Public joinery workshops make school furniture and fitted cupboards from full-size coated boards. Each board weighs about 39 kg and is lifted on to a saw by two people. The workshops' purchasing office wants a computer-controlled panel router with its own loading table, which one operator can run all day. It buys by open tender: stated figures are measured at acceptance, and guides, drives and bearings must be catalogue sizes that any dealer can replace. This is a middle-priced machine.

Stacks arrive by fork truck from the side. The router must bring in a board, cut it into many parts right through, and move the parts towards an unloading table. The halls are dry, dusty and level, at 5 to 40 °C. The control cabinet, dust collector and safety barrier are bought separately.

The maker is a general machine builder that mills up to 3 m, turns, welds, cuts and bends plate, and paints. Its suppliers cast, mould, extrude, forge, grind and heat-treat, and sell standard machine elements.

| Need | Target or limit |
|---|---|
| Volume | 150 a year |
| Board | 1220 x 2745 x 18 mm, cut over its whole area |
| Loading table | rated load 3000 kg; stack 550 mm high with its pallet |
| Change of board | 30 s |
| Traverse in the plane | at least 50 m/min |
| Cutter drive | at least 8 kW and 20,000 rpm |
| Tools | existing ISO 30 holders, up to 5 kg; at least 10 aboard |
| Size of cut parts | within 0.3 mm over 1 m |
| Resurfacing of the cutting base | at least 7 mm |
| Working height | 750 to 950 mm |
| Room, all included | 11 x 4.8 m, 3.4 m high |
| Mass without stack | 3300 kg |
| Supplies | 380 V three-phase, 25 kW; air at 6 bar; 150 mm dust hose |
| Electrical safety | EN 60204-1 |

# The design

**What moves, and what that does to the floor plan**

The 11 m decides the layout. A stack and a finished nest each take 2.75 m, one at either end. If the table moved under a fixed bridge, a 2.87 m table would sweep 5.74 m, and the line would come to 11.2 m. So the bed stands still and a gantry travels over it. The bed is 4040 mm long and the line 9.9 m, stack included.

The gantry can also load. A separate loader would need its own track and drive along a path that the gantry already covers. I hang two suction cups 660 mm behind the beam. The gantry runs to the stack, grips the top board and draws it in, while a pusher under the beam's back edge sweeps the cut parts ahead of it. The top board has to travel 3502 mm and the gantry has 3400, so the cups let go once, take a new grip and draw the last 102 mm. I accept that rather than lengthen the bed. Each cup has a 25 mm rod in a ball bush, so that the board's drag doesn't bend the air cylinder's 16 mm rod.

**A straight path 4 m long**

The bed is a weldment of steel tube. At 150 a year a cast bed is possible, but it would make the 3300 kg hard to keep. The side beams are 200 x 100 x 8 tube on edge, on legs 1930 mm apart. I estimate the gantry with its head at 650 kg. Half of that at midspan bends a side beam by 3200 x 1930³ / (48 x 210,000 x 21.5 million) = 0.11 mm. A tube 150 deep would double it.

Rails and racks need flat seats, so bright flats are welded on and milled after stress relief. They are 2000 mm long and butted in pairs. The welded bed is too long for our 3 m milling table, so it goes out to a firm with a furnace and a gantry mill.

A ball screw can't drive this axis: one of 40 mm diameter and 40 lead, 3.7 m long, is safe from whipping only up to about 390 rpm, which is 16 m/min. I use a helical rack of module 2 on each side. An 850 W servo turns a 30-tooth pinion of 63.66 mm through a 10:1 reducer, so a motor turn gives 20 mm. Force per side is 5.4 N m x 10 / 0.0318 m, about 1.5 kN after losses. Two sides give 3 kN, or 4.6 m/s² on 650 kg. The top speed of 60 m/min uses the motor's full 3000 rpm, twice the speed at which its torque is rated. The cross axis has one such drive.

The head's spindle sits 357 mm ahead of the beam's axis and twists it, so the beam is a closed tube, 250 x 250 x 8. Two size 25 rails lie 180 mm apart on its front. The bed has one size 30 rail a side. The upright axis has a 25 x 10 ball screw: 2π x 5.4 / 0.010, about 3 kN after losses, against 0.54 kN for a 55 kg slide. A spring brake in its motor holds the slide without current.

**Holding parts that come loose as they are cut**

Edge clamps lose the parts once they are cut free, so the board is held by vacuum through an MDF spoilboard. Below it lies a 30 mm phenolic table with six grooved zones, each with its own ball valve, so that offcuts don't waste the pump's 280 m³/h. The zones' gaskets end 12 mm or more inside the board's edges. Three pins rise to locate the board: the cups draw it up to one, and two pads push it sideways against the other two.

The spoilboard is 18 mm thick and 8 mm of it can be skimmed off. Its screw heads and the lowered pins lie about 10 mm deep, the bridge to the outfeed table and the pusher's lips move down on slots, and the outfeed table comes down on its feet.

The spindle is a bought 9 kW unit for 24,000 rpm and ISO 30 holders. Twelve acetal forks at 100 mm pitch slide out 250 mm from under the beam for a tool change. Dust leaves by one 150 mm hose. Dampers give the whole flow to either the cutter's hood or the pusher.

**Three tonnes, 195 mm from the floor**

A fork truck must set a stack down and pull its forks out. The loading table is therefore three fingers 300 mm wide with 510 mm gaps, each on its own scissor set. Their tops go from 195 to 900 mm.

Low scissors have poor leverage: at the bottom, a millimetre of ram raises the load by 5.9. Three tonnes then ask 29.4 kN x 5.9 = 173 kN. An 80 mm ram at 160 bar pushes 80 kN. Two rams would need 87 kN each, so there are three at 58 kN, plus a few for the platform's own weight. The full travel uses 225 of their 230 mm stroke. At 9 l/min the pack needs 2.4 of its 3 kW.

The rams share one oil line, so they can't resist a stack that lies off centre. Torque tubes between the outer arms do that. The arms are 15 mm S355 plate. I estimate about 220 MPa beside the tubes with half the load on half the length; this is still to be tested. Pins are 30 mm, and 40 mm at the base, in PTFE-lined bushes that need no grease in wood dust. Hose-burst valves and a check valve hold the load.

**Cables, assembly and service**

Motor power and encoder leads run in separate bundles through chains along the bed and behind the beam. A third chain serves the slide. The bed's junction box holds mains and 24 V without a partition. That is compact, but everyone who opens it must isolate both. The mains cables run through it unbroken, and a phenolic cover is screwed over the back of each of their two sockets, where live ends would otherwise lie open beside the 24 V terminals. The gaps round its cables are about 10 mm at most, too narrow for a finger.

At 150 a year, tube is sawn, plate is laser- or plasma-cut and covers are bent; nothing repays a die. The bed is welded, milled, painted and levelled first. Then come valves, table, racks and rails, followed by the uprights with their motors, the beam, the carriage and the slide. The beam is dowelled to the uprights once it is square. The lift is built apart and anchored. The spindle unscrews from the front, and each rack motor slides out of an open slot.

**Against the brief**

- Board area: met. The spindle's axis covers 1400 x 3400 mm, beyond every edge of the board. How small a part the vacuum still holds beside leaking cuts is to be worked out and tested.
- Stack: met on ram force, 3000 kg at the lowest point. The arms are to be tested, and so are the base pins. These are 40 mm thick: if the ram's eye presses evenly, 30 kN a side on a 58 mm lever would bend 30 mm pins at about 660 MPa, close to their yield, and bends these at 660 x (30/40)³ = 280 MPa. Their bushes, hubs and lugs and the rams' lower eyes are sized to match. Height 673 mm: met.
- Change of board: to be tested. Two runs of 3.4 m at 1 m/s, four cup strokes and the second grip come to about 12 s, before the vacuum builds up and the operator draws off the last parts.
- Traverse 60 m/min: met. It is also the motors' highest speed.
- Cutter 9 kW and 24,000 rpm, twelve holders: met. The 5 kg tool in its fork is to be tested. Twelve of them hang 590 N on two guided cylinders run out 250 mm: if their catalogue doesn't allow that side load, the rack needs rails of its own.
- Part size: to be tested at 20 °C, missed at 40 °C. Play on reversal is 0.05 mm in the reducer and 0.07 mm in the mesh, which the motor plate's slots can reduce. Over those 20 degrees the steel racks grow 0.012 x 20 = 0.24 mm per metre, 0.36 mm with the play. The controller must correct its scale from a temperature sensor on the bed, which isn't in the model yet.
- Resurfacing 8 mm: met.
- Working height 850 mm, 842 when skimmed: met.
- Room 9.9 x 4.3 x 3.0 m, pump included: met without the cabinet, collector and barrier. Whether these must fit in too is a question to the buyer.
- Mass: 2900 kg by estimate, to be weighed.
- Supply: motor ratings add up to 22.9 kW. Losses are to be measured against 25 kW. At 88% efficiency all motors at once would draw 26 kW, so the controller keeps the lift's pack off while the spindle cuts: 19.9 / 0.88 = 22.6 kW. The air unit takes 6 bar and the dust hose is 150 mm: met. Water is open: the vacuum pump seals with it, the brief supplies none, and 7.5 kW warms the tank's 180 litres or so by up to 36 K an hour. A cooler or a dry pump must be chosen before release.
- EN 60204-1: to be tested. There are stop buttons on the hood, both uprights and the lift's post. A stop holds the lift and vents the air.
- Catalogue sizes: met for guides, bearings and the axes' drives. The lift's short cylinders, with eyes 106 and 95 mm wide, may have to be made to order: to be checked with suppliers.
- Cost: not costed.

Weak spots remain. The pusher leaves the nest's rear edge just past the spoilboard, so the operator draws it the last 0.6 m by hand. The rubber buffers are for a slow overrun: at full speed the gantry brings ½ x 650 x 1² = 325 J, which they can't absorb. A safe stop from full speed is missed. Shock absorbers for that energy, the motors' spin and their push must replace them; their stroke and the stops that carry them are to be worked out. At the outfeed end the guide blocks have only 31 mm of rail left, so a longer stroke must come off the gantry's travel, and the second grip draws that much more. Racks and scissor arms are open, so the machine may run only behind the site's barrier.

To the purchasing office: the model that follows doesn't have the shock absorbers, the temperature sensor, or a cooled or dry vacuum pump yet. We won't release it for building until they are in.

design.py (build123d, millimetres) builds the pieces and their assembly, and ends with product, the parts list, where each made piece names the folder of its shop programs. Its other words: bodies: what moves as one, the first standing still; joins: how the copies of a body hold; joints: a tree, each at 0 in the pose drawn; loops: pins that close a linkage; couples: gears, screws, belts and cables; followers: pushed along until they touch; cables: drawn only; order: each copy with the way it comes from, and how far; show: about six seconds of the product at work; stands: false if it is held, hung or bolted down; mounted: what a wall, door or bench holds; carries: the load of its use; yearly: how many are made in a year; spec: the ratings, loads, sizes and flows of such a product; drives: what moves each axis; tools: tool points with their payload; tolerances: datums, sizes and fits that matter, by piece. Part 1 of 5:

FILE: design.py
"""CNC panel router with a three-finger loading lift, outfeed table and vacuum pump.

X runs across the bed, Y along it from the infeed end, Z up from the floor. The valves are on -X, the "near" side.
"""
import cmath
import math
from collections import defaultdict, namedtuple
from contextlib import contextmanager
from itertools import accumulate

from build123d import *


# ---------------------------------------------------------------- stock and standards
Section = namedtuple("Section", "w h wall")
MAIN_TUBE = Section(100, 200, 8)
LEG_TUBE = Section(180, 180, 6)
TIE_TUBE = Section(80, 120, 5)
TABLE_TUBE = Section(50, 100, 5)
BEAM_TUBE = Section(250, 250, 8)
ARM_TUBE = Section(50, 80, 4)
POST_TUBE = Section(80, 80, 4)
MANIFOLD_TUBE = Section(80, 80, 4)
FRAME_TUBE = Section(50, 50, 3)
LIGHT_TUBE = Section(40, 40, 3)
STUB_TUBE = Section(40, 40, 5)
SKIN, GUARD, BRACKET, CAP = 2, 3, 5, 6  # sheet for covers, guards and brackets, and plate for tube ends
BEND_R = {2: 2, 3: 3, 5: 5, 6: 8}  # inside radius by thickness
PITCH = {3: 0.5, 4: 0.7, 5: 0.8, 6: 1, 8: 1.25, 10: 1.5, 12: 1.75, 16: 2}
CLEARANCE = {3: 3.2, 4: 4.5, 5: 5.5, 6: 6.6, 8: 9, 10: 11, 12: 13.5}
COUNTERBORE = {4: 8, 5: 10, 6: 11, 8: 14}
CAP_HEAD = {3: (5.5, 2.5), 4: (7, 3), 5: (8.5, 4), 6: (10, 5), 8: (13, 6), 10: (16, 8), 12: (18, 10)}  # ISO 4762: head, key
BUTTON_HEAD = {4: (7.6, 2.5), 5: (9.5, 3), 6: (10.5, 4)}  # ISO 7380: head, key
CLINCH = {4: (5.4, 7.9), 5: (6.4, 8.7)}  # self-clinching nuts: shank, body
SLOT_WASHER = (23, 8.4, 4)  # DIN 6340
G1, G1_PITCH = 33.25, 2.309  # ISO 228 pipe threads
G14, G14_PITCH = 13.16, 1.337
Guide = namedtuple("Guide", "w h waist pitch screw sink top gap block_w block_l steel_l holes")
SIZE_30 = Guide(28, 26, 20.5, 80, 8, 12, 45, 6, 60, 97.4, 70, 40)  # profile rails and their narrow blocks
SIZE_25 = Guide(23, 22, 16.6, 60, 6, 9, 40, 5.5, 48, 84, 58, 35)

# ---------------------------------------------------------------- bed
BED_L, BED_X = 4040, 710  # length, half width
TABLE_Z = 850
SPOIL, LEAD_IN = (1300, 2870, 18), 6  # the bevel lifts a sagging sheet on to the board
SKIM = 8  # so much of the spoilboard can be skimmed off: pins and screws lie lower, and bridge and pusher lips follow on slots
GRID = (1360, 2870, 30)
TABLE_Y = 2165
FRAME_TOP = TABLE_Z - SPOIL[2] - GRID[2]
SIDE_TOP = FRAME_TOP - TABLE_TUBE.h
SIDE_LOW = SIDE_TOP - MAIN_TUBE.h
LEG_X = BED_X - LEG_TUBE.w / 2
LEG_Y = (LEG_TUBE.w / 2, BED_L / 2, BED_L - LEG_TUBE.w / 2)
FOOT_Z, FOOT_T, FOOT_TOE = 20, 15, 105
GUSSET_T, GUSSET_Y = 10, 72
LEG_LOW = FOOT_Z + FOOT_T
LEVEL_X, LEVEL_D, LEVEL_H, LEVEL_SEAT, LEVEL_SOCKET, LEVEL_BOLT_L = 770, 100, 14, 10, 17, 60
TIE_Z, LOWER_RAIL_Z = 175, 130
BAY = LEG_Y[1] - LEG_Y[0] - LEG_TUBE.w  # clear between two legs
HOOD_L, HOOD_TUBE_Y = 600, (60, 550)
HOOD_TOP = SIDE_TOP + TIE_TUBE.h + SKIN
BEARER_Y = [765 + 450 * k for k in range(8)]
Y_PAD, Y_PAD_Z = (2000, 110, 20), 631  # two lengths a side, butted
Y_RACK_SEAT, BLOCK_SEAT = 15, 0.5  # the pad as milled under the rack; depth of the milled seats on the uprights
Y_PAD_X = BED_X + Y_RACK_SEAT
Y_RAIL_L, Y_RAIL_Y, Y_RAIL_Z = 4000, 2040, 660
RAIL_COVER, RAIL_COVER_Z = (45, 28, 2000), 693  # roof, upstand, length
COVER_SCREW_Y, COVER_SCREW_Z = (119, 719, 1319, 1919), 715
APRON, APRON_Z, APRON_Y = (1978, 350, 14), 325, (1030, 3010)  # two lengths a side for the brake
RATING_PLATE, RATING_AT = (110, 80), (142, 374)
BATTEN, BATTEN_Y, APRON_SCREW_Z = (30, 12, 330), 965, 145
RECESS, RECESS_Y, RECESS_Z = (1250, 284, 52), 1210, 308
VALVE_X, VALVE_Z, VALVE_L, VALVE_STEM = -590, 300, 74, 98
LEVER_SEAT, LEVER_T, STEM_SQUARE = VALVE_STEM - 10, 5, 7
VALVE_Y = [840 + 152 * k for k in range(7)]
MANIFOLD_Z, INLET_Y, GAUGE_TAP_Y = 155, 450, 600
SUCTION_HOSE, SUCTION_BORE = 60, 54  # the stubs on pump and manifold, outside and inside
GAUGE_Y, GAUGE_Z = 700, 335
PIPE_D, PIPE_BORE, PIPE_ENGAGED, NIPPLE_THREAD, TAIL_L = 34, 25, 16, 22, 50
NIPPLE_L = VALVE_Z - VALVE_L / 2 + PIPE_ENGAGED - MANIFOLD_Z - MANIFOLD_TUBE.h / 2
ZONE, ZONE_X, ZONE_Y = (550, 880), 300, 900  # six vacuum zones
GROOVE, GROOVE_PITCH, GASKET_H, PORT_OFFSET = 6, 110, 8, (55, 110)
PORTS = [(s * (ZONE_X + PORT_OFFSET[0]), k * ZONE_Y + PORT_OFFSET[1]) for k in (-1, 0, 1) for s in (-1, 1)]
BUTTON_Y, BUTTON_Z, BUTTON_PITCH, BUTTON_PLATE = 372, 766, 52, (200, 85)
ROLLER_X, ROLLER_Y, ROLLER_PITCH, ROLLER_BORE, GUIDE_BAR = -682, 180, 90, 10.2, (40, 15, 240)
ROLLER_SPLAY = 9  # from roller to roller: they funnel in a sheet that lies up to 28 aside
WHEEL_BAR_L, WHEEL_PITCH, WHEEL_Z = 1160, 60, 14
BRIDGE, BRIDGE_Y, BRIDGE_SCREWS, OUTFEED_Z = (490, 80, 30), 3850, (160, 66), TABLE_Z - 1
STOP, END_STOP_L, STOP_TIP, BUFFER_L = (45, 35, 105), 150, 35, 20
Y_STOP_Y, Y_STOP_Z = 112, 543
PIN_AT = [(600, 1000), (600, 3250), (300, 3545)]  # pop-up pins
SQUARE_X, SQUARE_Y, SQUARE_Z = -692, (1180, 3400), 860
SHORT_STROKE, PIN_STROKE, SHORT_DEAD, SHORT_W, SHORT_HOLES, SHORT_SHOULDER = 40, 30, 32, 40, 28, 8  # compact cylinders, bore 25
PIN_SPACER, LOCATING_PIN_L = 35, 65  # a raised pin keeps 27 of its length in the grid table
SETTER_AT, AIR_UNIT_Z, DUMP_PLUG = (685, 690), 380, (-25, -55, 32)
EDGE_SENSOR, EDGE_SENSOR_X = (32, 40, 12), -300

# ---------------------------------------------------------------- rack drives
MODULE, TEETH, HELIX, RATIO = 2, 30, math.radians(19.5283), 10
RACK_PITCH = math.pi * MODULE / math.cos(HELIX)
PINION_R = TEETH * RACK_PITCH / math.tau
FLANK = math.atan(math.tan(math.radians(20)) / math.cos(HELIX))
RACK_TEETH, RACK_W, RACK_SCREWS, BACKLASH = 300, 24, 10, 0.07
RACK_L = RACK_TEETH * RACK_PITCH
RACK_SEAT, PINION_SEAT, HUB_SEAT = 45, 19, 6  # from the reducer's face
REDUCER_D, REDUCER_L, REDUCER_PILOT, REDUCER_PCD, REDUCER_WINDOW = 90, 130, 55, 75, 96
MOTOR_PLATE, MOTOR_SLOTS = (200, 110, 12), (170, 70)
SERVO_W, SERVO_L, BRAKE_L, SERVO_FLANGE, SERVO_PILOT, SERVO_PCD, SERVO_SHAFT = 130, 165, 50, 12, 110, 145, 19
SERVO_PLUG_X, SERVO_PLUG_Z = 100, (65, 18)  # power and encoder plugs, from the back end
SWITCH, SENSE_GAP, DOG_SEAT = (30, 40, 18), 5, 23
DOG_LEAD = 18  # from switch to dog at the end of a range: it trips 2 further on, and stays tripped up to the buffer
PARALLEL_KEY_B = 6  # width
PARALLEL_KEY_H = 6  # height
PARALLEL_KEY_L = 32  # length over the round ends
PARALLEL_KEY_CHAMFER = 0.3  # chamfer of the long edges
KEY_SEAT = (6.5, 0, HUB_SEAT + 2 + PARALLEL_KEY_L / 2)  # DIN 6885

# ---------------------------------------------------------------- gantry
Y_RANGE, X_RANGE, Z_RANGE = (-3360, 40), (-1050, 350), (-250, 0)
GANTRY_Y, Y_BLOCK_SPAN = 3755, 330
UPRIGHT_X = Y_PAD_X + SIZE_30.top
Y_DRIVE_Z = 555
FOOT_W, UPRIGHT_T, UPRIGHT_LOW, SHOULDER_Z = 430, 20, 480, 735
COLUMN_W, COLUMN_D, CHEEK_T, FLARE = 290, 150, 10, 65
BEAM_Y, BEAM_Z, BEAM_X = 3685, 1255, (-1170, 990)
BEAM_LOW, BEAM_TOP = BEAM_Z - BEAM_TUBE.h / 2, BEAM_Z + BEAM_TUBE.h / 2
BEAM_BACK, BEAM_FRONT = BEAM_Y - BEAM_TUBE.w / 2, BEAM_Y + BEAM_TUBE.w / 2
BEAM_END_T, RIB_X = 10, (-960, 700)
BEAM_FOOT, FLANGE, FLANGE_BOLTS, FACING = (290, 210, 19), (300, 310, 19), (236, 140), 1  # faced after welding
COLUMN_X = UPRIGHT_X + COLUMN_D / 2
COLUMN_TOP = BEAM_LOW - BEAM_FOOT[2] - FLANGE[2]
ACCESS_X, ACCESS_Z, ACCESS_D = 860, 890, 100
HATCH, HATCH_LAP, HATCH_X, HATCH_Z = (170, 104), 15, (-COLUMN_X, 45, COLUMN_X), 1210  # over the hand holes, where the loom turns
STATION, STATION_HOLES, STATION_Z, POST_STATION_Z = (68, 68, 53), (40, 54), 1020, 690  # emergency stop stations
COVER_X, COVER_EAVES = 1150, 672
LOOM_WAY, LOOM_Y = 50, 35  # two ways for cables, power apart from signals
LOOM_OUT_X, LOOM_OUT_Z = (0, 90), 1295
X_DOG, Z_DOG, Y_SWITCH = (150, 3610), (185, 1780), (3800, SHOULDER_Z + 5)
Y_DOG_Y, X_SWITCH_X, Z_SWITCH_Z = ((drawn + low - DOG_LEAD, drawn + high + DOG_LEAD)  # a limit at each end of each axis
                                   for drawn, (low, high) in ((Y_SWITCH[0], Y_RANGE), (X_DOG[0], X_RANGE), (Z_DOG[1], Z_RANGE)))
POST_BOX_L, POST_BOX_Y, POST_BOX_Z = 220, 3715, 1235
ARCH_D, ARCH_WALL, ARCH_R, ARCH_Z, ARCH_REACH, ARCH_GAP = 32, 3, 100, (1000, 2835), 870, 90
ARCH_X = BEAM_X[0] - 2 * BEAM_END_T - POST_BOX_L - ARCH_D / 2
RING_D, RING_W, RING_Z, RING_X = 159, 25, 2380, -640
RING_OFF = math.sqrt(((RING_D + ARCH_D) / 2) ** 2 - (ARCH_GAP / 2) ** 2)
X_PAD, X_SEAT, X_RAIL_L, X_RAIL_X, X_RAIL_GAP = (2060, 35, 15), 12, 2040, -40, 180
RACK_PAD, RACK_PAD_X, X_RACK_X = (2080, 40, 15), -50, -30
X_STOP_X = -1008
OILER_SHELF, OILER_Y = (240, 200), 3630

# ---------------------------------------------------------------- head
HEAD_X, X_BLOCK_SPAN = 350, 380
CARRIAGE, CARRIAGE_LOW = (520, 770, 25), 1135
CARRIAGE_Y = BEAM_FRONT + X_SEAT + SIZE_25.top
CARRIAGE_FRONT, CARRIAGE_TOP = CARRIAGE_Y + CARRIAGE[2], CARRIAGE_LOW + CARRIAGE[1]
SADDLE, SADDLE_Z = (520, 292, 25), BEAM_TOP + X_SEAT + RACK_SEAT
SADDLE_Y, SADDLE_TOP = CARRIAGE_Y - SADDLE[1] / 2, SADDLE_Z + SADDLE[2]
X_DRIVE = (400, 3680)
BRACE, BRACE_X = (170, 260, 20), 245
STAND_FOOT, STAND_Y, STAND_X, STAND_SCREWS = (150, 56, 8), 3598, 172, 126
SHELF, SHELF_AT = (680, 195, 6), (365, 3543, 1800)
RISER, Z_RAIL_L, Z_RAIL_Z, Z_RAIL_GAP = (30, 25), 660, 1490, 210
Z_BLOCK_Z = (1500, 1750)
Z_PLATE, Z_PLATE_LOW = (380, 530, 20), 1280
Z_PLATE_Y = CARRIAGE_FRONT + RISER[1] + SIZE_25.top
Z_PLATE_FRONT = Z_PLATE_Y + Z_PLATE[2]
Z_STOP, Z_STOP_AT, Z_OVERRUN = (45, 30, 52), (515, 1785), 4
SCREW_Y, SCREW_Z, NUT_Z = 3920, (1425, 1810), 1765  # ball screw 25 x 10: axis, thread's ends, nut's seat
BEARING, BEARING_SHOULDER = (20, 42, 12), 36  # 7004 and 6004
NUT_D, COUPLING_WAY = 40, 60
SUPPORT, FIXED_H, FLOATING_H, NUT_BLOCK = (90, 60), 32, 25, (90, 58, 50)
BEARING_PROUD = 0.2  # the cap clamps the outer rings, not the block
FIXED_SEAT = FIXED_H + BEARING_PROUD - 2 * BEARING[2]
DOG_L = {axis: room - SWITCH[2] - SENSE_GAP for axis, room in (("Y", UPRIGHT_X - BED_X), ("X", SADDLE_Z - BEAM_TOP), ("Z", Z_PLATE_Y - CARRIAGE_FRONT))}
HEAD_PLATE, HEAD_PLATE_AT = (460, 175, 20), (380, 3922)
HEAD_TOP = CARRIAGE_TOP + HEAD_PLATE[2]
SPINDLE_W, SPINDLE_NOSE, SPINDLE_BODY, SPINDLE_L, NOSE_Z = 140, 105, 400, 510, 1175
SPINDLE_FOOT, SPINDLE_HOLES = (192, 15), (168, 115)  # its mounting flange
SPINDLE_SIGNAL_PLUG = (-80, 0, SPINDLE_BODY + 14)  # 24 V, apart from the power plug
SPINDLE_Y = Z_PLATE_FRONT + SPINDLE_W / 2
GAUGE_D, TAPER_L, TOOL_L = 31.75, 48, 105  # ISO 30, 7:24
TAPER_END = GAUGE_D - TAPER_L * 7 / 24
V_ROOT, V_WIDTH, V_Z, V_FLANK = 44.3, 3.75, -11.1, math.radians(30)  # gripper groove of an ISO 7388-1 size 30 holder
SHOE_Z, SHOE_T, SHOE_R, SHOE_NOSE, SHOE_PORT, SHOE_LIFT_X, BRUSH_L = NOSE_Z - 15, 12, 72, 102, (-70, 160), 155, 85
MAIN_HOSE, BRANCH_HOSE, SPIGOT_L, CUFF_L = 150, 100, 50, 35
SPLITTER, SPLITTER_AT, SPLITTER_ARM, SPLITTER_ARM_X = (460, 215, 166), (370, 4140), (20, 40, 370), (205, 545)
SPLITTER_Z = HEAD_TOP + SPLITTER_ARM[1] + SPLITTER[1] / 2
SPLITTER_IN_X, SPLITTER_DOWN_X = 500, 290
DAMPER_L, DAMPER_AXIS, DAMPER_DRIVE = 100, 30, (56, 60)  # butterfly dampers on the splitter's two branches

# ---------------------------------------------------------------- loader, pusher, tool rack
SHEET, LINE_X = (1220, 2745, 18), -40  # the sheets come in on this line
CUP_X, CUP_Y, CUP_ARM_Z, CUP_ARM_L = 310, 2900, 1200, 600
CUP_PLATE_Z, CUP_STROKE, CUP_BODY, CUP_STEM_L, CUP_H = 1160, 100, 205, 90, 75
CUP_SHOULDER, CUP_STUD, EJECTOR, EJECTOR_X = 30, 24, (90, 40, 20), 180
YOKE_T, GUIDE_ROD_X, GUIDE_ROD, BALL_BUSH, BALL_BUSH_PCD = 10, 60, (25, 235), (40, 112), 51  # the rod takes the sheet's drag
CUP_DROP = CUP_PLATE_Z - CUP_SHOULDER - YOKE_T - CUP_STEM_L - CUP_H - TABLE_Z - SHEET[2]
CUP_PRESS = 5  # the stroke goes on so far, and spreads the cup's lip on the sheet
ARM_FLANGE = (120, 104, 10)
DUST_BOX, DUST_BOX_Y, DUST_OUT_X = (365, 180, 98), 3090, 100
GUIDED, GUIDED_DEAD, GUIDED_PLATE = (112, 48), 40, 16  # guided cylinder, bore 32
LIFT_STROKE, RACK_STROKE = 100, 250
PUSHER, PUSHER_Z, PUSHER_X, PUSHER_PORT_X = (1290, 130, 65), 1020, 585, 465
LIP, LIP_GAP, HANGER = (1270, 60, 8), 0.5, (120, 200, 12)
LIP_BOLTS = (6, 240)  # count, pitch
LIP_Z = TABLE_Z + LIP_GAP + LIFT_STROKE + LIP[1] / 2
TOOL_CYLINDER_X, TOOL_BAR, TOOL_BAR_Y, TOOL_BAR_Z = 200, (50, 100, 6, 1200), 3706, 1026
POCKETS, POCKET_PITCH, FORK_T = 12, 100, 8
FORK, FORK_TIP, FORK_SEAT, FORK_THROAT, FORK_LAND, FORK_MOUTH = (64, 90), 20, 44.5, 43.5, 3.5, math.radians(15)

# ---------------------------------------------------------------- cable chains and boxes
LINK_PITCH, LINK_W, LINK_H, LINK_BEND = 100, 90, 40, 75
TRAY_W, TRAY_LIP, TRAY_BACK = 112, 25, 60
X_TRAY_X, X_TRAY_Z = (-1180, -130), 1266
Y_TRAY_X, Y_TRAY_Y = 870, (2000, 4200)
OUTRIGGER_Y, OUTRIGGER_L = (1530, 1780, 2250, 3750), 220
Y_TRAY_Z = LOWER_RAIL_Z + LIGHT_TUBE.h / 2
X_CHAIN_Y, X_CHAIN_START, X_CHAIN_END = 3502, -150, 110  # first and last pins
Y_CHAIN_START, Y_CHAIN_END, Y_CHAIN_TILT = 2030, (3707, 350), 20
Z_CHAIN_X, Z_CHAIN_START, Z_CHAIN_END = 80, (3565, 1950), (4120, 1740)
BOX, HEAD_BOX_AT, BED_BOX_AT = (410, 160, 130), (490, 3550), (845, 1655)
BOARD, STANDOFF_L, PLUG_ROW = (230, 70, 1.6), 10, 20
BOARD_HOLES = [(x, y) for x in (-110, -37, 37, 110) for y in (-30, 30)]
PORT_X, VALVE_PORT_X, COIL_PORT_X = [-103 + 13 * k for k in range(11)], (40, 60), (80, 89.5, 99)  # pin 1 of the plugs in the field row
TRUNK_X, STOP_PORT_X = -60, (-8, 9, 26, 43)  # and in the other row: the controller's; the safety relay's and three stop buttons'
SOCKET_PITCH, SOCKET_Z, PUMP_SOCKET = 74, 56, (140, 83)
SOCKET_WINDOW, SOCKET_HOLES = (65, 35), (83, 32)  # panel cut-out of a size 10B housing
SOCKET_COVER, SOCKET_COVER_WAY, SOCKET_COVER_SCREWS = (72, 68, 22), (34, 27), 56  # the cables fill its way, but for gaps too narrow for a finger
BOX_RIM, SEAL, SEAL_GAP, LID_T, LID_SCREWS = 10, (8, 3), 2, 3, (374, 124)
TAG_L, MAINS_LANES, FLOOR_ENTRY_X, FLOOR_LANES = 24, (-7, 7), (-35, 35), (-16, -8, 0, 8, 16)  # earth lugs; where the floor leads leave the bed box
BUNDLE_R, FANNED = 11.8, 1.5  # the ring of cables in a bundle, and how it widens at an entry plate

# ---------------------------------------------------------------- lift
LIFT_Y, SET_PITCH = -1375, 810
SET_Y = [LIFT_Y + k * SET_PITCH for k in (-1, 0, 1)]
FINGER_W, FINGER_H, LIFT_T, TRAY_H = 300, 75, 6, 60
LIFT_L = 2 * SET_PITCH + FINGER_W
BASE_X, FINGER_X, TIP_X, NOSE_L = (-755, 545), (-727, 550), -805, 101
ARM_L, ARM_T, ARM_END, ARM_BELLY, ARM_BOSS = 1200, 15, 28, 65, 42
ARM_STEPS, ARM_TAPER = ((110, ARM_END), (125, 38), (200, ARM_BELLY)), 520
INNER_Y, OUTER_Y, TOP_LUG_Y = 48, 70, 64  # inside faces of the arms and the upper lugs, from the middle of a set
PIN_D, PIN_PLAY, BUSH_D, CLIP_D, CLIP_T, PIN_END = 30, 0.08, 34, 28.6, 1.5, 4.5  # DIN 471 grooves
WHEEL_D, WHEEL_W, TRACK, TRACK_Y, TRACK_X = 60, 35, (60, 20, 340), 94, -555
PIN_HOLE, BUSH_PRESS, CLIP_GROOVE, END_PLAY = 30.15, 0.08, 1.6, 0.5
HUB_D, HUB_L, HUB_HOLE = 50, 30, 50.2  # centre pivots: 33 MPa on their bushes from the bottom with 3 t
BASE_D, BASE_HOLE, BASE_LUG_R, BASE_BUSH_D, BASE_HUB_D, BASE_HUB_HOLE, BASE_EYE_D = 40, 40.15, 40, 44, 60, 60.2, 70  # base pivots: rams and arms bend their pins
BASE_CLIP_D, BASE_CLIP_T, BASE_CLIP_GROOVE, BASE_PIN_END = 37.5, 1.75, 1.85, 6  # DIN 471 grooves
THRUST_T = OUTER_Y - INNER_Y - ARM_T - END_PLAY
KEEPER, KEEPER_PLAY = (55, 6), 2  # angle over the rollers, against tipping
RAM_PIN, CENTRE_PIN, TOP_PIN = (y + ARM_T + END_PLAY for y in (INNER_Y, OUTER_Y, TOP_LUG_Y))  # half lengths, to the circlips
LOWER_AXLE, UPPER_AXLE, BASE_PIN = RAM_PIN + WHEEL_W, CENTRE_PIN + WHEEL_W, OUTER_Y + HUB_L + END_PLAY
PIVOT_X, PIVOT_Z = 480, LIFT_T + TRACK[1] + WHEEL_D / 2
LIFT_LOW, LIFT_NOW, LIFT_HIGH = 195, 394, 900  # top of the fingers
EYE_S, EYE_UP, EYE_R = 790, 46, 30  # the cylinder's pin on the inner arm
RAM_CLOSED, RAM_STROKE, RAM_EYE_W, RAM_PORT = 422, 230, 106, (56, 0, 59)  # one in each set: 62 of its 80 kN lift 3 t from the bottom, friction apart
REST_Y, ANCHOR_D, ANCHOR_X, PLUNGER_TOP, PLUNGER_PRESSED = 700, 14, (-690, 300), 32, 4
TORQUE_D, ARM_TIE_D, INNER_TIES, OUTER_TIES, VENT_D = 76, 42, (130, 450), (ARM_L - 90,), 6.6
TORQUE_S, TRAY_WALL_X, PROP_L = 75, PIVOT_X - 120, 220
POST_AT, POST_H, POST_FOOT = (620, -2410), 825, (280, 120, 10)
POST_BRACE_Z, POST_BRACE_ANGLE = 190, 30  # as steep as the saw mitres
LENS_Z, SENSOR_BRACKET, SENSOR_SCREWS, SENSOR_SET = 18, (55, 90, 60), (32, 60), 10  # set up or down to the sheet's thickness
PACK_AT = (1000, -1300)
SHEETS, STACK_Y, TOP_SHEET_Y = 19, -1428, -1340
BASE_BOARD, BASE_BOARD_AT = (1220, 2440, 18), (-110, -1345)
SKID, SKID_Y = (1280, 70, 60), [-2530 + 390 * k for k in range(7)]
WORK_AT = (-20, 2162)

# ---------------------------------------------------------------- outfeed table and pump
OUTFEED, OUTFEED_Y, OUTFEED_LEG_Y, OUTFEED_RAIL_Z = (1380, 2960, 18), 5580, (4390, 5710, 7030), 250
OUTFEED_X = (OUTFEED[0] - FRAME_TUBE.w) / 2
OUTFEED_TOP, OUTFEED_TAB = OUTFEED_Z - OUTFEED[2], (40, 12, 40)
OUTFEED_FOOT_Z, OUTFEED_FOOT_T, ADJUSTER_L = 70, 12, 110
TANK, TANK_AT, PUMP_AT = (380, 860, 560), (-2780, 870), (-2400, 640)
PUMP_STUB, PUMP_RELIEF = (95, -90, 560), (95, 60, 545)  # the mouths of the suction stub and of the relief valve's port


def scissor(height):
    """The arms' slope, and the X and Z of the roller, centre, top and cylinder pins, with the fingers at that height."""
    slope = math.asin((height - 2 * PIVOT_Z) / ARM_L)
    c, s = math.cos(slope), math.sin(slope)
    on_arm = lambda along, up: (PIVOT_X + (along - ARM_L) * c - up * s, PIVOT_Z + along * s + up * c)
    return slope, on_arm(0, 0), on_arm(ARM_L / 2, 0), on_arm(ARM_L, 0), on_arm(EYE_S, EYE_UP)


def ram_length(height):
    return math.dist(scissor(height)[4], (PIVOT_X, PIVOT_Z))


# ================================================================ features
X, Y, Z = Vector(1, 0, 0), Vector(0, 1, 0), Vector(0, 0, 1)
BOTH = (-1, 1)
CUT = Mode.SUBTRACT
STANDING = (Align.CENTER, Align.CENTER, Align.MIN)
Drilling = namedtuple("Drilling", "kind at way d depth pitch")  # kind: clear, fit, ream, sink or tap
HOLES = defaultdict(list)  # each piece's hole series, set by the screws and leads of the assembly plan


def corners(w, h):
    return [(i * w / 2, j * h / 2) for i in BOTH for j in BOTH]


def spread(count, pitch):
    return [(k - (count - 1) / 2) * pitch for k in range(count)]


def polar(r, degrees):
    return r * math.cos(math.radians(degrees)), r * math.sin(math.radians(degrees))


def bolt_circle(d, count=4, start=45):
    return [polar(d / 2, start + 360 * k / count) for k in range(count)]


def outline(points, plane=Plane.XY):
    with BuildSketch(plane) as sketch:
        with BuildLine():
            Polyline(*points, close=True)
        make_face()
    return sketch.sketch


def rounded(w, h, r, centre=(0, 0), z=0):
    with BuildSketch(Plane.XY.offset(z)) as sketch:
        with Locations(centre):
            RectangleRounded(w, h, r)
    return sketch.sketch


def hollow(section):
    """A cold-formed hollow section, EN 10219."""
    with BuildSketch() as sketch:
        RectangleRounded(section.w, section.h, 2 * section.wall)
        RectangleRounded(section.w - 2 * section.wall, section.h - 2 * section.wall, section.wall, mode=CUT)
    return sketch.sketch


def ring(outside, inside, z=0):
    with BuildSketch(Plane.XY.offset(z)) as sketch:
        Circle(outside / 2)
        Circle(inside / 2, mode=CUT)
    return sketch.sketch


def hexagon(flats, z=0):
    with BuildSketch(Plane.XY.offset(z)) as sketch:
        RegularPolygon(flats / 2, 6, major_radius=False)
    return sketch.sketch


def folded(path, t, plane=Plane.XY):
    """The section of sheet bent along a path; the metal lies to the path's left."""
    points = [Vector(p) for p in path]
    ways = [(b - a).normalized() for a, b in zip(points, points[1:])]
    lefts = [Z.cross(w) for w in ways]
    other = [p + (a + b) * (t / (1 + a.dot(b))) for p, a, b in zip(points, lefts[:1] + lefts, lefts + lefts[-1:])]
    with BuildSketch(plane) as sketch:
        with BuildLine():
            Polyline(*points, *other[::-1], close=True)
        make_face()
        for k, (a, b) in enumerate(zip(ways, ways[1:]), 1):
            outer, inner = (points[k], other[k]) if a.cross(b).Z > 0 else (other[k], points[k])
            fillet(sketch.vertices().sort_by_distance(outer)[0], BEND_R[t] + t)
            fillet(sketch.vertices().sort_by_distance(inner)[0], BEND_R[t])
    return sketch.sketch


def pan(w, l, t, x=0, y=0):
    """Sheet w x l outside, lying on z = 0, with flanges x high at both ends of X and y high at both ends of Y."""
    bend = BEND_R[t] + t
    flat_w, flat_l = w - 2 * bend * bool(x), l - 2 * bend * bool(y)
    Box(flat_w, flat_l, t, align=STANDING)
    for out, size, span, high in ((X, w, flat_l, x), (-X, w, flat_l, x), (Y, l, flat_w, y), (-Y, l, flat_w, y)):
        if high:
            plane = Plane((0, 0, 0), x_dir=out, z_dir=out.cross(Z))
            extrude(folded([(size / 2 - 2 * bend, 0), (size / 2, 0), (size / 2, high)], t, plane), span / 2, both=True)


def block(w, l, h, at=(0, 0, 0), mode=Mode.ADD):
    with Locations(at):
        Box(w, l, h, align=STANDING, mode=mode)


def boss(d, h, at=(0, 0, 0), way=Z, mode=Mode.ADD):
    with Locations(Plane(at, z_dir=way)):
        Cylinder(d / 2, h, align=STANDING, mode=mode)


def bore(d, h, at=(0, 0, 0), way=Z):
    boss(d, h, at, way, CUT)


def turned(profile, mode=Mode.ADD):
    """Revolves (diameter, z) points about Z."""
    revolve(outline([(d / 2, z) for d, z in profile], Plane.XZ), Axis.Z, mode=mode)


def hole_series(piece):
    """The clearance holes, counterbores and tapped holes that the assembly plan puts in a piece."""
    sizes = defaultdict(list)
    for hole in HOLES[piece]:
        sizes[hole.d, hole.depth].append(Plane(hole.at, z_dir=hole.way))
        if hole.kind == "tap":
            sizes[hole.d - hole.pitch, hole.depth + 2 * hole.pitch].append(Plane(hole.at, z_dir=hole.way))
    for (d, depth), places in sizes.items():
        with Locations(*places):
            Cylinder(d / 2, depth, align=STANDING, mode=CUT)


def mesh_slots(centre, t):
    """The open window out of which a geared motor slides, and the slots in which its plate is set to the rack."""
    bore(REDUCER_WINDOW, t, (*centre, 0))
    block(REDUCER_WINDOW, 200, t, (centre[0], centre[1] - 100, 0), CUT)
    with BuildSketch() as slots:
        with Locations(centre), Locations(*corners(*MOTOR_SLOTS)):
            SlotOverall(21, CLEARANCE[8], rotation=90)
    extrude(slots.sketch, t, mode=CUT)


def setting_slots(plane, centres, d, travel, depth):
    """Slots for screws of size d, along the plane's X, cut both ways from it."""
    with BuildSketch(plane) as slots:
        with Locations(*centres):
            SlotCenterToCenter(travel, CLEARANCE[d])
    extrude(slots.sketch, depth, both=True, mode=CUT)


def way_pad(size, seats):
    """Flat bar along X. Its seats, each (from y, to y, height), are milled after welding and stress relief; what is left is their shoulder."""
    block(*size)
    for low, high, height in seats:
        block(size[0], high - low, size[2], (0, (low + high) / 2, height), CUT)


def loom_window(t):
    """It clears the two grommets in the beam's floor."""
    with BuildSketch() as window:
        SlotCenterToCenter(2 * LOOM_Y, LOOM_WAY + 14, rotation=90)
    extrude(window.sketch, t, mode=CUT)


def fork_mouth(y, wider=0):
    """Half the width of a tool fork's mouth, y ahead of the seat's centre."""
    throat_y = math.sqrt(FORK_SEAT ** 2 - FORK_THROAT ** 2) / 2
    return FORK_THROAT / 2 + (y - throat_y) * math.tan(FORK_MOUTH) + wider / math.cos(FORK_MOUTH)


def terminal_box():
    """A seam-welded box, with a rim for the lid's seal and four posts that set its squeeze."""
    extrude(rounded(*BOX[:2], 2 * SKIN), BOX[2])
    extrude(rounded(BOX[0] - 2 * SKIN, BOX[1] - 2 * SKIN, SKIN, z=SKIN), BOX[2] - 2 * SKIN, mode=CUT)
    block(BOX[0] - 2 * BOX_RIM, BOX[1] - 2 * BOX_RIM, SKIN, (0, 0, BOX[2] - SKIN), CUT)
    with Locations(*corners(BOX[0] - 28, BOX[1] - 28)):
        block(25, 25, 14, (0, 0, BOX[2] - 14))
    for x, y in corners(*LID_SCREWS):
        boss(12, SEAL_GAP, (x, y, BOX[2]))


def damper_body(d):
    """A duct with a clamping socket for the spigot, and its rotary air drive on +X."""
    turned([(d, -CUFF_L), (d + 4, -CUFF_L), (d + 4, 4), (d, 4), (d, DAMPER_L), (d - 4, DAMPER_L), (d - 4, 0), (d, 0)])
    block(26, 9, 14, (0, d / 2 + 5, -25))
    boss(24, 10, (d / 2 - 2, 0, DAMPER_AXIS), X)
    block(DAMPER_DRIVE[1], DAMPER_DRIVE[0], DAMPER_DRIVE[0], (d / 2 + 8 + DAMPER_DRIVE[1] / 2, 0, DAMPER_AXIS - DAMPER_DRIVE[0] / 2))
    boss(20, 8, (2 - d / 2, 0, DAMPER_AXIS), -X)
    bore(10.1, d + 44, (-d / 2 - 4, 0, DAMPER_AXIS), X)


def damper_disc(d):
    """Shut, about the middle of its shaft."""
    Cylinder(d / 2 - 3, 2)
    boss(10, d + 43.6, (-d / 2 - 3.8, 0, 0), X)


def compact_body(stroke):
    extrude(rounded(SHORT_W, SHORT_W, 4), -stroke - SHORT_DEAD)
    turned([(0, 0), (12.1, 0), (12.1, -14), (25.1, -14), (25.1, -24 - stroke), (0, -24 - stroke)], CUT)


def compact_rod(stroke):
    turned([(0, -24 - stroke), (25, -24 - stroke), (25, -14 - stroke), (12, -14 - stroke), (12, SHORT_SHOULDER), (8, SHORT_SHOULDER),
            (8, SHORT_SHOULDER + 11), (0, SHORT_SHOULDER + 11)])


def arm_outline():
    """A fish-bellied scissor arm, stepped where the next arm's end folds over it."""
    edge = [(0, ARM_END), *ARM_STEPS, (ARM_L - ARM_TAPER, ARM_BELLY), (ARM_L, ARM_END)]
    with BuildSketch() as sketch:
        Polygon(*[(ARM_L - x, -y) for x, y in edge[::-1]], *edge[::-1], align=None)
        with Locations((0, 0), (ARM_L, 0)):
            Circle(ARM_END)
    return sketch.sketch


def pin_seat(d, centre):
    """A bored seat with its lead-in."""
    bore(d, ARM_T, (*centre, 0))
    with Locations((*centre, ARM_T - 0.5)):
        Cone(d / 2, d / 2 + 0.5, 0.5, align=STANDING, mode=CUT)


def pin_profile(half, pin=PIN_D, clip=CLIP_D, groove=CLIP_GROOVE, end=PIN_END):
    """Half of a lift pin, from its middle to one end, with the circlip's groove beyond the given half length."""
    d, groove, end = pin - PIN_PLAY, half + groove, half + end
    return [(d, half), (clip, half), (clip, groove), (d, groove), (d, end - 1), (d - 2, end), (0, end)]


def lift_pin(half, *size):
    turned([(d, -z) for d, z in pin_profile(half, *size)[::-1]] + pin_profile(half, *size))


def rail_section(guide, play=0):
    w, n, h = guide.w / 2 + play, guide.waist / 2 + play, guide.h
    side = [(w, 0), (w, h * 0.45), (n, h * 0.58), (n, h * 0.68), (w, h * 0.8), (w, h - 1 + play), (w - 1, h + play)]
    return outline(side + [(-y, z) for y, z in side[::-1]], Plane.YZ)


def guide_block(guide):
    block(guide.steel_l, guide.block_w, guide.top - guide.gap, (0, 0, guide.gap))
    block(guide.block_l, guide.block_w - 2, guide.top - guide.gap - 2, (0, 0, guide.gap))  # end caps and wipers
    extrude(rail_section(guide, 0.1), guide.block_l, both=True, mode=CUT)


def angle_section(w, h, t):
    return outline([(0, 0), (w, 0), (w, t), (t, t), (t, h), (0, h)])


def servo_case(length):
    """A servo on the 130 mm flange: ribbed stator case, encoder cap and two plugs."""
    case = length - 35
    extrude(rounded(SERVO_W, SERVO_W, 10), -case)
    with Locations(*corners(SERVO_W - 20, SERVO_W - 20)):
        block(30, 30, case - SERVO_FLANGE, (0, 0, -case), CUT)
    with PolarLocations(SERVO_W / 2, 4), Locations(*[(0, y) for y in (-32, -24, 24, 32)]):
        block(4, 4, case - 40, (0, 0, 15 - case), CUT)
    turned([(0, -case), (100, -case), (100, 5 - length), (90, -length), (0, -length)])
    boss(SERVO_PILOT - 0.04, 3)
    for d, z in zip((30, 22), SERVO_PLUG_Z):
        boss(d, SERVO_PLUG_X - 40, (40, 0, z - length), X)
    turned([(0, 3), (20.1, 3), (20.1, -19.9), (61, -19.9), (61, -110.1), (20.1, -110.1), (20.1, -141), (0, -141)], CUT)


def servo_rotor():
    turned([(0, 40), (SERVO_SHAFT - 1, 40), (SERVO_SHAFT, 39.5), (SERVO_SHAFT, 4), (20, 4), (20, -20), (60, -20), (60, -110), (20, -110), (20, -140), (0, -140)])


def bearing_ring(inner):
    shaft, outside, width = BEARING
    if inner:
        extrude(ring(27, shaft), width)
    else:
        turned([(27.1, 0.3), (35, 0.3), (35, 0), (outside, 0), (outside, width), (35, width), (35, width - 0.3), (27.1, width - 0.3)])


def chain_link():
    """Two side bands, each with a pin at one end and an eye at the other, and the lower crossbar."""
    for side in BOTH:
        inner, outer, out = side * (LINK_W / 2 - 8), side * (LINK_W / 2 - 4), Y * side
        boss(LINK_H, 3.8, (0, inner, 0), out)
        boss(12, 7.5, (0, inner, 0), out)
        block(70, 3.8, LINK_H, (35, inner + side * 1.9, -LINK_H / 2))
        block(40, 8, LINK_H, (LINK_PITCH / 2, outer, -LINK_H / 2))
        block(70, 4, LINK_H, (LINK_PITCH - 35, outer + side * 2, -LINK_H / 2))
        boss(LINK_H, 4, (LINK_PITCH, outer, 0), out)
        bore(12.2, 4, (LINK_PITCH, outer, 0), out)
    block(24, LINK_W - 12, 3, (LINK_PITCH / 2, 0, -LINK_H / 2))


def grommet(wall):
    turned([(0, -2), (58, -2), (58, 0), (LOOM_WAY, 0), (LOOM_WAY, wall), (58, wall), (58, wall + 2), (0, wall + 2)])


GUIDED_RODS = ((-39, 20), (0, 16), (39, 20))  # place and diameter


def guided_body(stroke):
    extrude(rounded(*GUIDED, 3), -stroke - GUIDED_DEAD)
    for x, d in GUIDED_RODS:
        bore(d + 0.1, stroke + GUIDED_DEAD - 2, (x, 0, 0), -Z)


def guided_rods(stroke):
    extrude(rounded(GUIDED[0] - 2, GUIDED[1] - 4, 3, z=4), GUIDED_PLATE - 4)
    for x, d in GUIDED_RODS:
        boss(d, stroke + GUIDED_DEAD + 2, (x, 0, 4), -Z)


def valve_lever():
    """A cranked lever, hanging along the pipe: open."""
    x = -LEVER_SEAT
    extrude(outline([(x, 12), (x, -20), (x - 14, -40), (x - 20, -115), (x - 26, -115), (x - 20, -38), (x - LEVER_T, -18), (x - LEVER_T, 12)], Plane.XZ), 10, both=True)
    Box(2 * VALVE_STEM, STEM_SQUARE + 0.1, STEM_SQUARE + 0.1, mode=CUT)


def table_board(w, l, t):
    """A board that sheets slide on to, bevelled at its infeed edge."""
    extrude(rounded(w, l, 10), t)
    extrude(outline([(-l / 2 - 1, t - LEAD_IN - 1), (LEAD_IN - l / 2, t), (-l / 2 - 1, t)], Plane.YZ), w, both=True, mode=CUT)


def home_dog(length):
    turned([(CLEARANCE[5], 0), (20, 0), (20, length), (COUNTERBORE[5], length), (COUNTERBORE[5], DOG_SEAT), (CLEARANCE[5], DOG_SEAT)])


def hose_clip(d):
    extrude(ring(d + 5, d), CUFF_L)
    block(26, 9, 14, (0, d / 2 + 5, 8))


def clinch_nut(d):
    shank, body = CLINCH[d]
    turned([(d, -0.9), (shank, -0.9), (shank, 0), (body, 0), (body, 2), (d, 2)])


def make_screw(standard, d, length):
    with BuildPart() as piece:
        shank = [(0, -length), (0.8 * d, -length), (d, 0.1 * d - length), (d, 0)]
        if standard == "ISO4762":
            (head, key), high = CAP_HEAD[d], d
            turned([*shank, (head, 0), (head, 0.9 * d), (head - 0.2 * d, d), (0, d)])
        else:
            (head, key), high = BUTTON_HEAD[d], 0.55 * d
            turned([*shank, (head, 0), (head, 0.15 * d), (0.55 * head, high), (0, high)])
        extrude(hexagon(key, 0.45 * high), high, mode=CUT)
    return piece.part


def make_dowel(d, length):
    with BuildPart() as piece:
        boss(d, length)
        chamfer(piece.edges().filter_by(GeomType.CIRCLE), d / 10)
    return piece.part


Y_PAD_SEATS = [(-Y_PAD[1] / 2, Y_DRIVE_Z + PINION_R + RACK_W - MODULE - Y_PAD_Z, Y_RACK_SEAT),
               (Y_RAIL_Z - SIZE_30.w / 2 - Y_PAD_Z, Y_PAD[1] / 2, Y_RACK_SEAT + BLOCK_SEAT)]
X_PAD_SEATS = [(-SIZE_25.w / 2, X_PAD[1] / 2, X_SEAT)]
RACK_PAD_SEATS = [(-RACK_PAD[1] / 2, RACK_W / 2 - MODULE, X_SEAT)]
BLOCK_BAND = (Y_RAIL_Z - Y_DRIVE_Z - 32, Y_RAIL_Z - Y_DRIVE_Z + 45)  # of an upright plate, milled on both faces
SOCKET_PLANES = [*(Plane((-BOX[0] / 2, y, SOCKET_Z), x_dir=Z, z_dir=-X) for y in spread(2, SOCKET_PITCH)),
                 Plane((-PUMP_SOCKET[0], -BOX[1] / 2, PUMP_SOCKET[1]), x_dir=X, z_dir=-Y)]


# ================================================================ bed
def make_side_beam():
    with BuildPart() as piece:
        extrude(hollow(MAIN_TUBE), BED_L - 2 * CAP)
    return piece.part


def make_cross_beam():
    with BuildPart() as piece:
        extrude(hollow(MAIN_TUBE), 2 * (BED_X - MAIN_TUBE.w))
        hole_series("Cross beam")
    return piece.part


def make_beam_cap():
    with BuildPart() as piece:
        extrude(rounded(MAIN_TUBE.w, MAIN_TUBE.h, 2 * MAIN_TUBE.wall), CAP)
    return piece.part


def make_leg():
    with BuildPart() as piece:
        extrude(hollow(LEG_TUBE), SIDE_LOW - CAP - LEG_LOW)
        hole_series("Leg")
    return piece.part


def make_leg_cap():
    with BuildPart() as piece:
        extrude(rounded(LEG_TUBE.w, LEG_TUBE.h, 2 * LEG_TUBE.wall), CAP)
    return piece.part


def make_foot_plate():
    with BuildPart() as piece:
        extrude(rounded(LEG_TUBE.w + FOOT_TOE, LEG_TUBE.h, 6, (FOOT_TOE / 2, 0)), FOOT_T)
        hole_series("Foot plate")
    return piece.part


def make_foot_gusset():
    with BuildPart() as piece:
        with BuildSketch():
            Circle(FOOT_TOE)
            Rectangle(FOOT_TOE, FOOT_TOE, align=Align.MIN, mode=Mode.INTERSECT)
        extrude(amount=GUSSET_T)
    return piece.part


def make_leg_tie():
    with BuildPart() as piece:
        extrude(hollow(TIE_TUBE), 2 * LEG_X - LEG_TUBE.w)
    return piece.part


def make_lower_rail():
    with BuildPart() as piece:
        extrude(hollow(LIGHT_TUBE), BAY)
    return piece.part


def make_outrigger():
    with BuildPart() as piece:
        extrude(hollow(STUB_TUBE), OUTRIGGER_L)
        hole_series("Outrigger")
    return piece.part


def make_table_edge():
    with BuildPart() as piece:
        extrude(hollow(TABLE_TUBE), BED_L - HOOD_L)
        hole_series("Table edge")
    return piece.part


def make_bearer():
    with BuildPart() as piece:
        extrude(hollow(TABLE_TUBE), 2 * (BED_X - TABLE_TUBE.w))
        hole_series("Bearer")
    return piece.part


def make_hood_tube():
    with BuildPart() as piece:
        extrude(hollow(TIE_TUBE), 2 * BED_X - 20)
        hole_series("Hood tube")
    return piece.part


def make_y_pad():
    with BuildPart() as piece:
        way_pad(Y_PAD, Y_PAD_SEATS)
        hole_series("Y pad")
    return piece.part


def make_batten():
    with BuildPart() as piece:
        block(*BATTEN)
        hole_series("Batten")
    return piece.part


def make_stop_block():
    with BuildPart() as piece:
        block(*STOP)
        hole_series("Stop block")
    return piece.part


def make_end_stop():
    with BuildPart() as piece:
        block(*STOP[:2], END_STOP_L)
        hole_series("End stop")
    return piece.part


def make_squaring_lug():
    with BuildPart() as piece:
        extrude(rounded(50, 84, 3, (0, 42 - SQUARE_Z + FRAME_TOP)), CAP)
        bore(20, CAP)
        hole_series("Squaring lug")
    return piece.part


def make_manifold():
    with BuildPart() as piece:
        extrude(hollow(MANIFOLD_TUBE), BAY)  # the legs close its ends
        hole_series("Manifold")
    return piece.part


def make_valve_nipple():
    with BuildPart() as piece:
        extrude(ring(G1, PIPE_BORE), NIPPLE_L)
        chamfer(piece.edges().group_by(Axis.Z)[-1].sort_by(SortBy.LENGTH)[-1], 1.5)
    return piece.part


def make_vacuum_inlet():
    with BuildPart() as piece:
        extrude(ring(SUCTION_HOSE, SUCTION_BORE), SPIGOT_L)
    return piece.part


def make_levelling_pad():
    with BuildPart() as piece:
        turned([(0, 0), (LEVEL_D, 0), (LEVEL_D, 8), (50, LEVEL_H), (0, LEVEL_H)])
        bore(LEVEL_SOCKET, LEVEL_H, (0, 0, LEVEL_SEAT))
    return piece.part


def make_rail_cover():
    with BuildPart() as piece:
        extrude(folded([(0, RAIL_COVER[1]), (0, 0), (RAIL_COVER[0], 0)], SKIN), RAIL_COVER[2] / 2, both=True)
        hole_series("Rail cover")
    return piece.part


def make_apron():
    with BuildPart() as piece:
        pan(*APRON[:2], SKIN, y=APRON[2])
        hole_series("Apron")
    return piece.part


def make_valve_apron():
    with BuildPart() as piece:
        pan(*APRON[:2], SKIN, y=APRON[2])
        extrude(rounded(RECESS[0] - 2 * SKIN, RECESS[1] - 2 * SKIN, 3, (RECESS_Y - APRON_Y[0], RECESS_Z - APRON_Z)), SKIN, mode=CUT)
        hole_series("Valve apron")
    return piece.part


def make_valve_recess():
    with BuildPart() as piece:
        pan(*RECESS[:2], SKIN, RECESS[2], RECESS[2])
        with Locations(*[(RECESS_Y - y, VALVE_Z - RECESS_Z) for y in VALVE_Y]):
            Cylinder(40, SKIN, align=STANDING, mode=CUT)
        bore(102, SKIN, (RECESS_Y - GAUGE_Y, GAUGE_Z - RECESS_Z, 0))
        hole_series("Valve recess")
    return piece.part


def make_rating_plate():
    with BuildPart() as piece:
        extrude(rounded(*RATING_PLATE, 4), SKIN)
    return piece.part


def make_infeed_hood():
    with BuildPart() as piece:
        pan(2 * BED_X, HOOD_L - 2, SKIN, TIE_TUBE.h, TIE_TUBE.h)
        hole_series("Infeed hood")
    return piece.part


def make_button_plate():
    with BuildPart() as piece:
        extrude(rounded(*BUTTON_PLATE, 6), SKIN)
        hole_series("Button plate")
    return piece.part


def make_guide_bar():
    with BuildPart() as piece:
        block(*GUIDE_BAR)
        hole_series("Guide bar")
    return piece.part


def make_guide_roller():
    with BuildPart() as piece:
        turned([(ROLLER_BORE, 0), (40, 0), (44, 2), (44, 33), (34, 39.6), (ROLLER_BORE, 39.6)])
    return piece.part


def make_locating_pin():
    with BuildPart() as piece:
        turned([(0, 0), (19, 0), (20, 0.5), (20, LOCATING_PIN_L - 1), (18, LOCATING_PIN_L), (0, LOCATING_PIN_L)])
        hole_series("Locating pin")
    return piece.part


def make_pin_spacer():
    with BuildPart() as piece:
        block(SHORT_W, SHORT_W, PIN_SPACER)
        hole_series("Pin spacer")
    return piece.part


def make_squaring_pad():
    with BuildPart() as piece:
        turned([(0, 0), (18, 0), (18, 23), (16, 24), (0, 24)])
        hole_series("Squaring pad")
    return piece.part


def make_outfeed_bridge():
    with BuildPart() as piece:
        pan(2 * (BED_X + GUARD), BRIDGE[0], GUARD, *BRIDGE[1:])
        setting_slots(Plane.ZY, [(BRIDGE_SCREWS[1] - SKIM / 2, s * BRIDGE_SCREWS[0]) for s in BOTH], 5, SKIM, BED_X + GUARD)
    return piece.part

def make_grid_table():
    with BuildPart() as piece:
        extrude(rounded(*GRID[:2], 10), GRID[2])
        hole_series("Grid table")
        with Locations(*PORTS):
            Cylinder(G1 / 2, GRID[2], align=STANDING, mode=CUT)
        with BuildSketch(Plane.XY.offset(GRID[2])), GridLocations(2 * ZONE_X, ZONE_Y, 2, 3):
            RectangleRounded(ZONE[0] + GROOVE, ZONE[1] + GROOVE, GROOVE / 2)
            with GridLocations(GROOVE_PITCH, GROOVE_PITCH, ZONE[0] // GROOVE_PITCH, ZONE[1] // GROOVE_PITCH):
                Rectangle(GROOVE_PITCH - GROOVE, GROOVE_PITCH - GROOVE, mode=CUT)
        extrude(amount=-GROOVE, mode=CUT)
    return piece.part


def make_spoilboard():
    with BuildPart() as piece:
        table_board(*SPOIL)
        hole_series("Spoilboard")
    return piece.part


def make_y_tray():
    with BuildPart() as piece:
        pan(Y_TRAY_Y[1] - Y_TRAY_Y[0], TRAY_W, GUARD, y=TRAY_LIP)
        hole_series("Y tray")
    return piece.part


def make_y_dog():
    with BuildPart() as piece:
        home_dog(DOG_L["Y"])
    return piece.part


def make_x_dog():
    with BuildPart() as piece:
        home_dog(DOG_L["X"])
    return piece.part


def make_z_dog():
    with BuildPart() as piece:
        home_dog(DOG_L["Z"])
    return piece.part


def make_socket_cover():
    with BuildPart() as piece:
        extrude(rounded(*SOCKET_COVER[:2], 4, z=-SKIN), -SOCKET_COVER[2])
        extrude(rounded(66, 38, 4, z=-SKIN), 3 - SOCKET_COVER[2], mode=CUT)
        extrude(rounded(*SOCKET_COVER_WAY, 4, z=-SKIN), -SOCKET_COVER[2], mode=CUT)
        hole_series("Socket cover")
    return piece.part


def make_distribution_board():
    with BuildPart() as piece:
        block(*BOARD)
        hole_series("Distribution board")
    return piece.part


# ================================================================ gantry
def make_upright_plate():
    with BuildPart() as piece:
        back, front, neck = -FOOT_W / 2, FOOT_W / 2, COLUMN_W - FOOT_W / 2 - CHEEK_T
        low, shoulder, top = (z - Y_DRIVE_Z for z in (UPRIGHT_LOW, SHOULDER_Z, COLUMN_TOP))
        extrude(outline([(back, low), (front, low), (front, shoulder), (neck, shoulder), (neck, top), (back + CHEEK_T, top),
                         (back + CHEEK_T, shoulder), (back, shoulder)]), UPRIGHT_T, dir=Z)
        mesh_slots((0, 0), UPRIGHT_T)
        for z in (0, UPRIGHT_T - BLOCK_SEAT):
            block(FOOT_W, BLOCK_BAND[1] - BLOCK_BAND[0], BLOCK_SEAT, (0, sum(BLOCK_BAND) / 2, z), CUT)
        hole_series("Upright plate")
    return piece.part


def column_cheek():
    high = COLUMN_TOP - SHOULDER_Z
    extrude(outline([(0, 0), (COLUMN_D, 0), (COLUMN_D, high - FLARE - 10), (COLUMN_D + FLARE, high - 10), (COLUMN_D + FLARE, high),
                     (-FLARE, high), (-FLARE, high - 10), (0, high - FLARE - 10)]), CHEEK_T, dir=Z)
    bore(60, CHEEK_T, (ACCESS_X - UPRIGHT_X, ACCESS_Z - SHOULDER_Z, 0))


def make_upright_cheek():
    with BuildPart() as piece:
        column_cheek()
        hole_series("Upright cheek")
    return piece.part


def make_front_cheek():
    with BuildPart() as piece:
        column_cheek()  # it carries a stop station
        hole_series("Front cheek")
    return piece.part


def make_upright_web():
    with BuildPart() as piece:
        block(COLUMN_W - 2 * CHEEK_T, COLUMN_TOP - SHOULDER_Z, CHEEK_T)
    return piece.part


def make_upright_flange():
    with BuildPart() as piece:
        extrude(rounded(*FLANGE[:2], 10), FLANGE[2])
        loom_window(FLANGE[2])
        hole_series("Upright flange")
    return piece.part


def make_access_cover():
    with BuildPart() as piece:
        boss(ACCESS_D, SKIN)
        hole_series("Access cover")
    return piece.part


def make_motor_plate():
    with BuildPart() as piece:
        block(*MOTOR_PLATE)
        turned([(0, 0), (REDUCER_PILOT + 1, 0), (REDUCER_PILOT, 0.5), (REDUCER_PILOT, MOTOR_PLATE[2]), (0, MOTOR_PLATE[2])], CUT)
        hole_series("Motor plate")
    return piece.part


def make_cover_side():
    with BuildPart() as piece:
        out, eaves, top = COVER_X - UPRIGHT_X, COVER_EAVES - UPRIGHT_LOW, SHOULDER_Z - 1 - UPRIGHT_LOW
        extrude(outline([(0, 0), (out, 0), (out, eaves), (COLUMN_D + 10, top), (0, top)]), SKIN, dir=Z)
        hole_series("Cover side")
    return piece.part


def make_cover_roof():
    with BuildPart() as piece:
        out, eaves, top = COVER_X - UPRIGHT_X, COVER_EAVES - UPRIGHT_LOW, SHOULDER_Z - 1 - UPRIGHT_LOW
        extrude(folded([(out - 30, 0), (out, 0), (out, eaves), (COLUMN_D + 10, top), (COLUMN_D - 15, top)], SKIN), FOOT_W / 2, both=True)
    return piece.part


def make_cover_top():
    with BuildPart() as piece:
        block(COLUMN_D - 16 - UPRIGHT_T, FOOT_W - COLUMN_W + CHEEK_T, SKIN)
    return piece.part


def make_gantry_beam():
    with BuildPart() as piece:
        extrude(hollow(BEAM_TUBE), BEAM_X[1] - BEAM_X[0])
        with BuildSketch(Plane.ZY.offset(BEAM_TUBE.w / 2)), Locations(*[(x - BEAM_X[0], HATCH_Z - BEAM_Z) for x in HATCH_X]):  # hand holes
            RectangleRounded(HATCH[0] - 2 * HATCH_LAP, HATCH[1] - 2 * HATCH_LAP, 20)
        extrude(amount=-BEAM_TUBE.wall, mode=CUT)
        hole_series("Gantry beam")
    return piece.part


def make_beam_hatch():
    with BuildPart() as piece:
        extrude(rounded(*HATCH, 10), SKIN)
        hole_series("Beam hatch")
    return piece.part


def make_beam_rib():
    with BuildPart() as piece:
        inside = BEAM_TUBE.w - 2 * BEAM_TUBE.wall
        extrude(rounded(inside, inside, 20), BEAM_END_T)
        bore(170, BEAM_END_T)
    return piece.part


def make_beam_end():
    with BuildPart() as piece:
        extrude(rounded(BEAM_TUBE.w, BEAM_TUBE.h, 2 * BEAM_TUBE.wall), BEAM_END_T)
        hole_series("Beam end")
    return piece.part


def make_beam_foot():
    with BuildPart() as piece:
        extrude(rounded(*BEAM_FOOT[:2], 10), BEAM_FOOT[2])
        loom_window(BEAM_FOOT[2])
        hole_series("Beam foot")
    return piece.part


def make_x_pad():
    with BuildPart() as piece:
        way_pad(X_PAD, X_PAD_SEATS)
        hole_series("X pad")
    return piece.part


def make_rack_pad():
    with BuildPart() as piece:
        way_pad(RACK_PAD, RACK_PAD_SEATS)
        hole_series("Rack pad")
    return piece.part


def make_post_box():
    with BuildPart() as piece:
        extrude(hollow(LEG_TUBE), POST_BOX_L)
    return piece.part


def make_post_box_cap():
    with BuildPart() as piece:
        extrude(rounded(LEG_TUBE.w, LEG_TUBE.h, 2 * LEG_TUBE.wall), BEAM_END_T)
        hole_series("Post box cap")
    return piece.part


def make_hose_arch():
    with BuildPart() as piece:
        high = ARCH_Z[1] - ARCH_Z[0]
        with BuildLine(Plane.XZ):
            FilletPolyline((0, 0), (0, high), (ARCH_REACH, high), radius=ARCH_R)
        sweep(ring(ARCH_D, ARCH_D - 2 * ARCH_WALL))
    return piece.part


def make_hose_ring():
    with BuildPart() as piece:
        extrude(ring(RING_D, RING_D - 6), RING_W)
    return piece.part


def make_oiler_shelf():
    with BuildPart() as piece:
        extrude(rounded(*OILER_SHELF, 6), CAP)
        hole_series("Oiler shelf")
    return piece.part


def make_x_tray():
    with BuildPart() as piece:
        extrude(folded([(0, TRAY_LIP), (0, 0), (TRAY_W, 0), (TRAY_W, TRAY_BACK)], GUARD), X_TRAY_X[1] - X_TRAY_X[0], dir=Z)
        hole_series("X tray")
    return piece.part


def make_y_chain_bracket():
    with BuildPart() as piece:
        extrude(folded([(0, 215), (0, 0), (Y_TRAY_X - UPRIGHT_X + 50, 0)], BRACKET), 40, both=True)
        hole_series("Y chain bracket")
    return piece.part


# ================================================================ loader, pusher and tool rack
def make_cup_arm():
    with BuildPart() as piece:
        extrude(hollow(ARM_TUBE), CUP_ARM_L)
        hole_series("Cup arm")
    return piece.part


def make_arm_flange():
    with BuildPart() as piece:
        extrude(rounded(*ARM_FLANGE[:2], 6), ARM_FLANGE[2])
        hole_series("Arm flange")
    return piece.part


def make_cup_bar():
    with BuildPart() as piece:
        extrude(hollow(ARM_TUBE), 2 * CUP_X - ARM_TUBE.w)
        hole_series("Cup bar")
    return piece.part


def make_cup_plate():
    with BuildPart() as piece:
        extrude(rounded(70 + GUIDE_ROD_X, 150, 6, (GUIDE_ROD_X / 2, 40)), ARM_FLANGE[2])
        bore(GUIDE_ROD[0] + 3, ARM_FLANGE[2], (GUIDE_ROD_X, 0, 0))
        bore(35.5, ARM_FLANGE[2])  # for the collar of an ISO 15552 cylinder
        hole_series("Cup plate")
    return piece.part
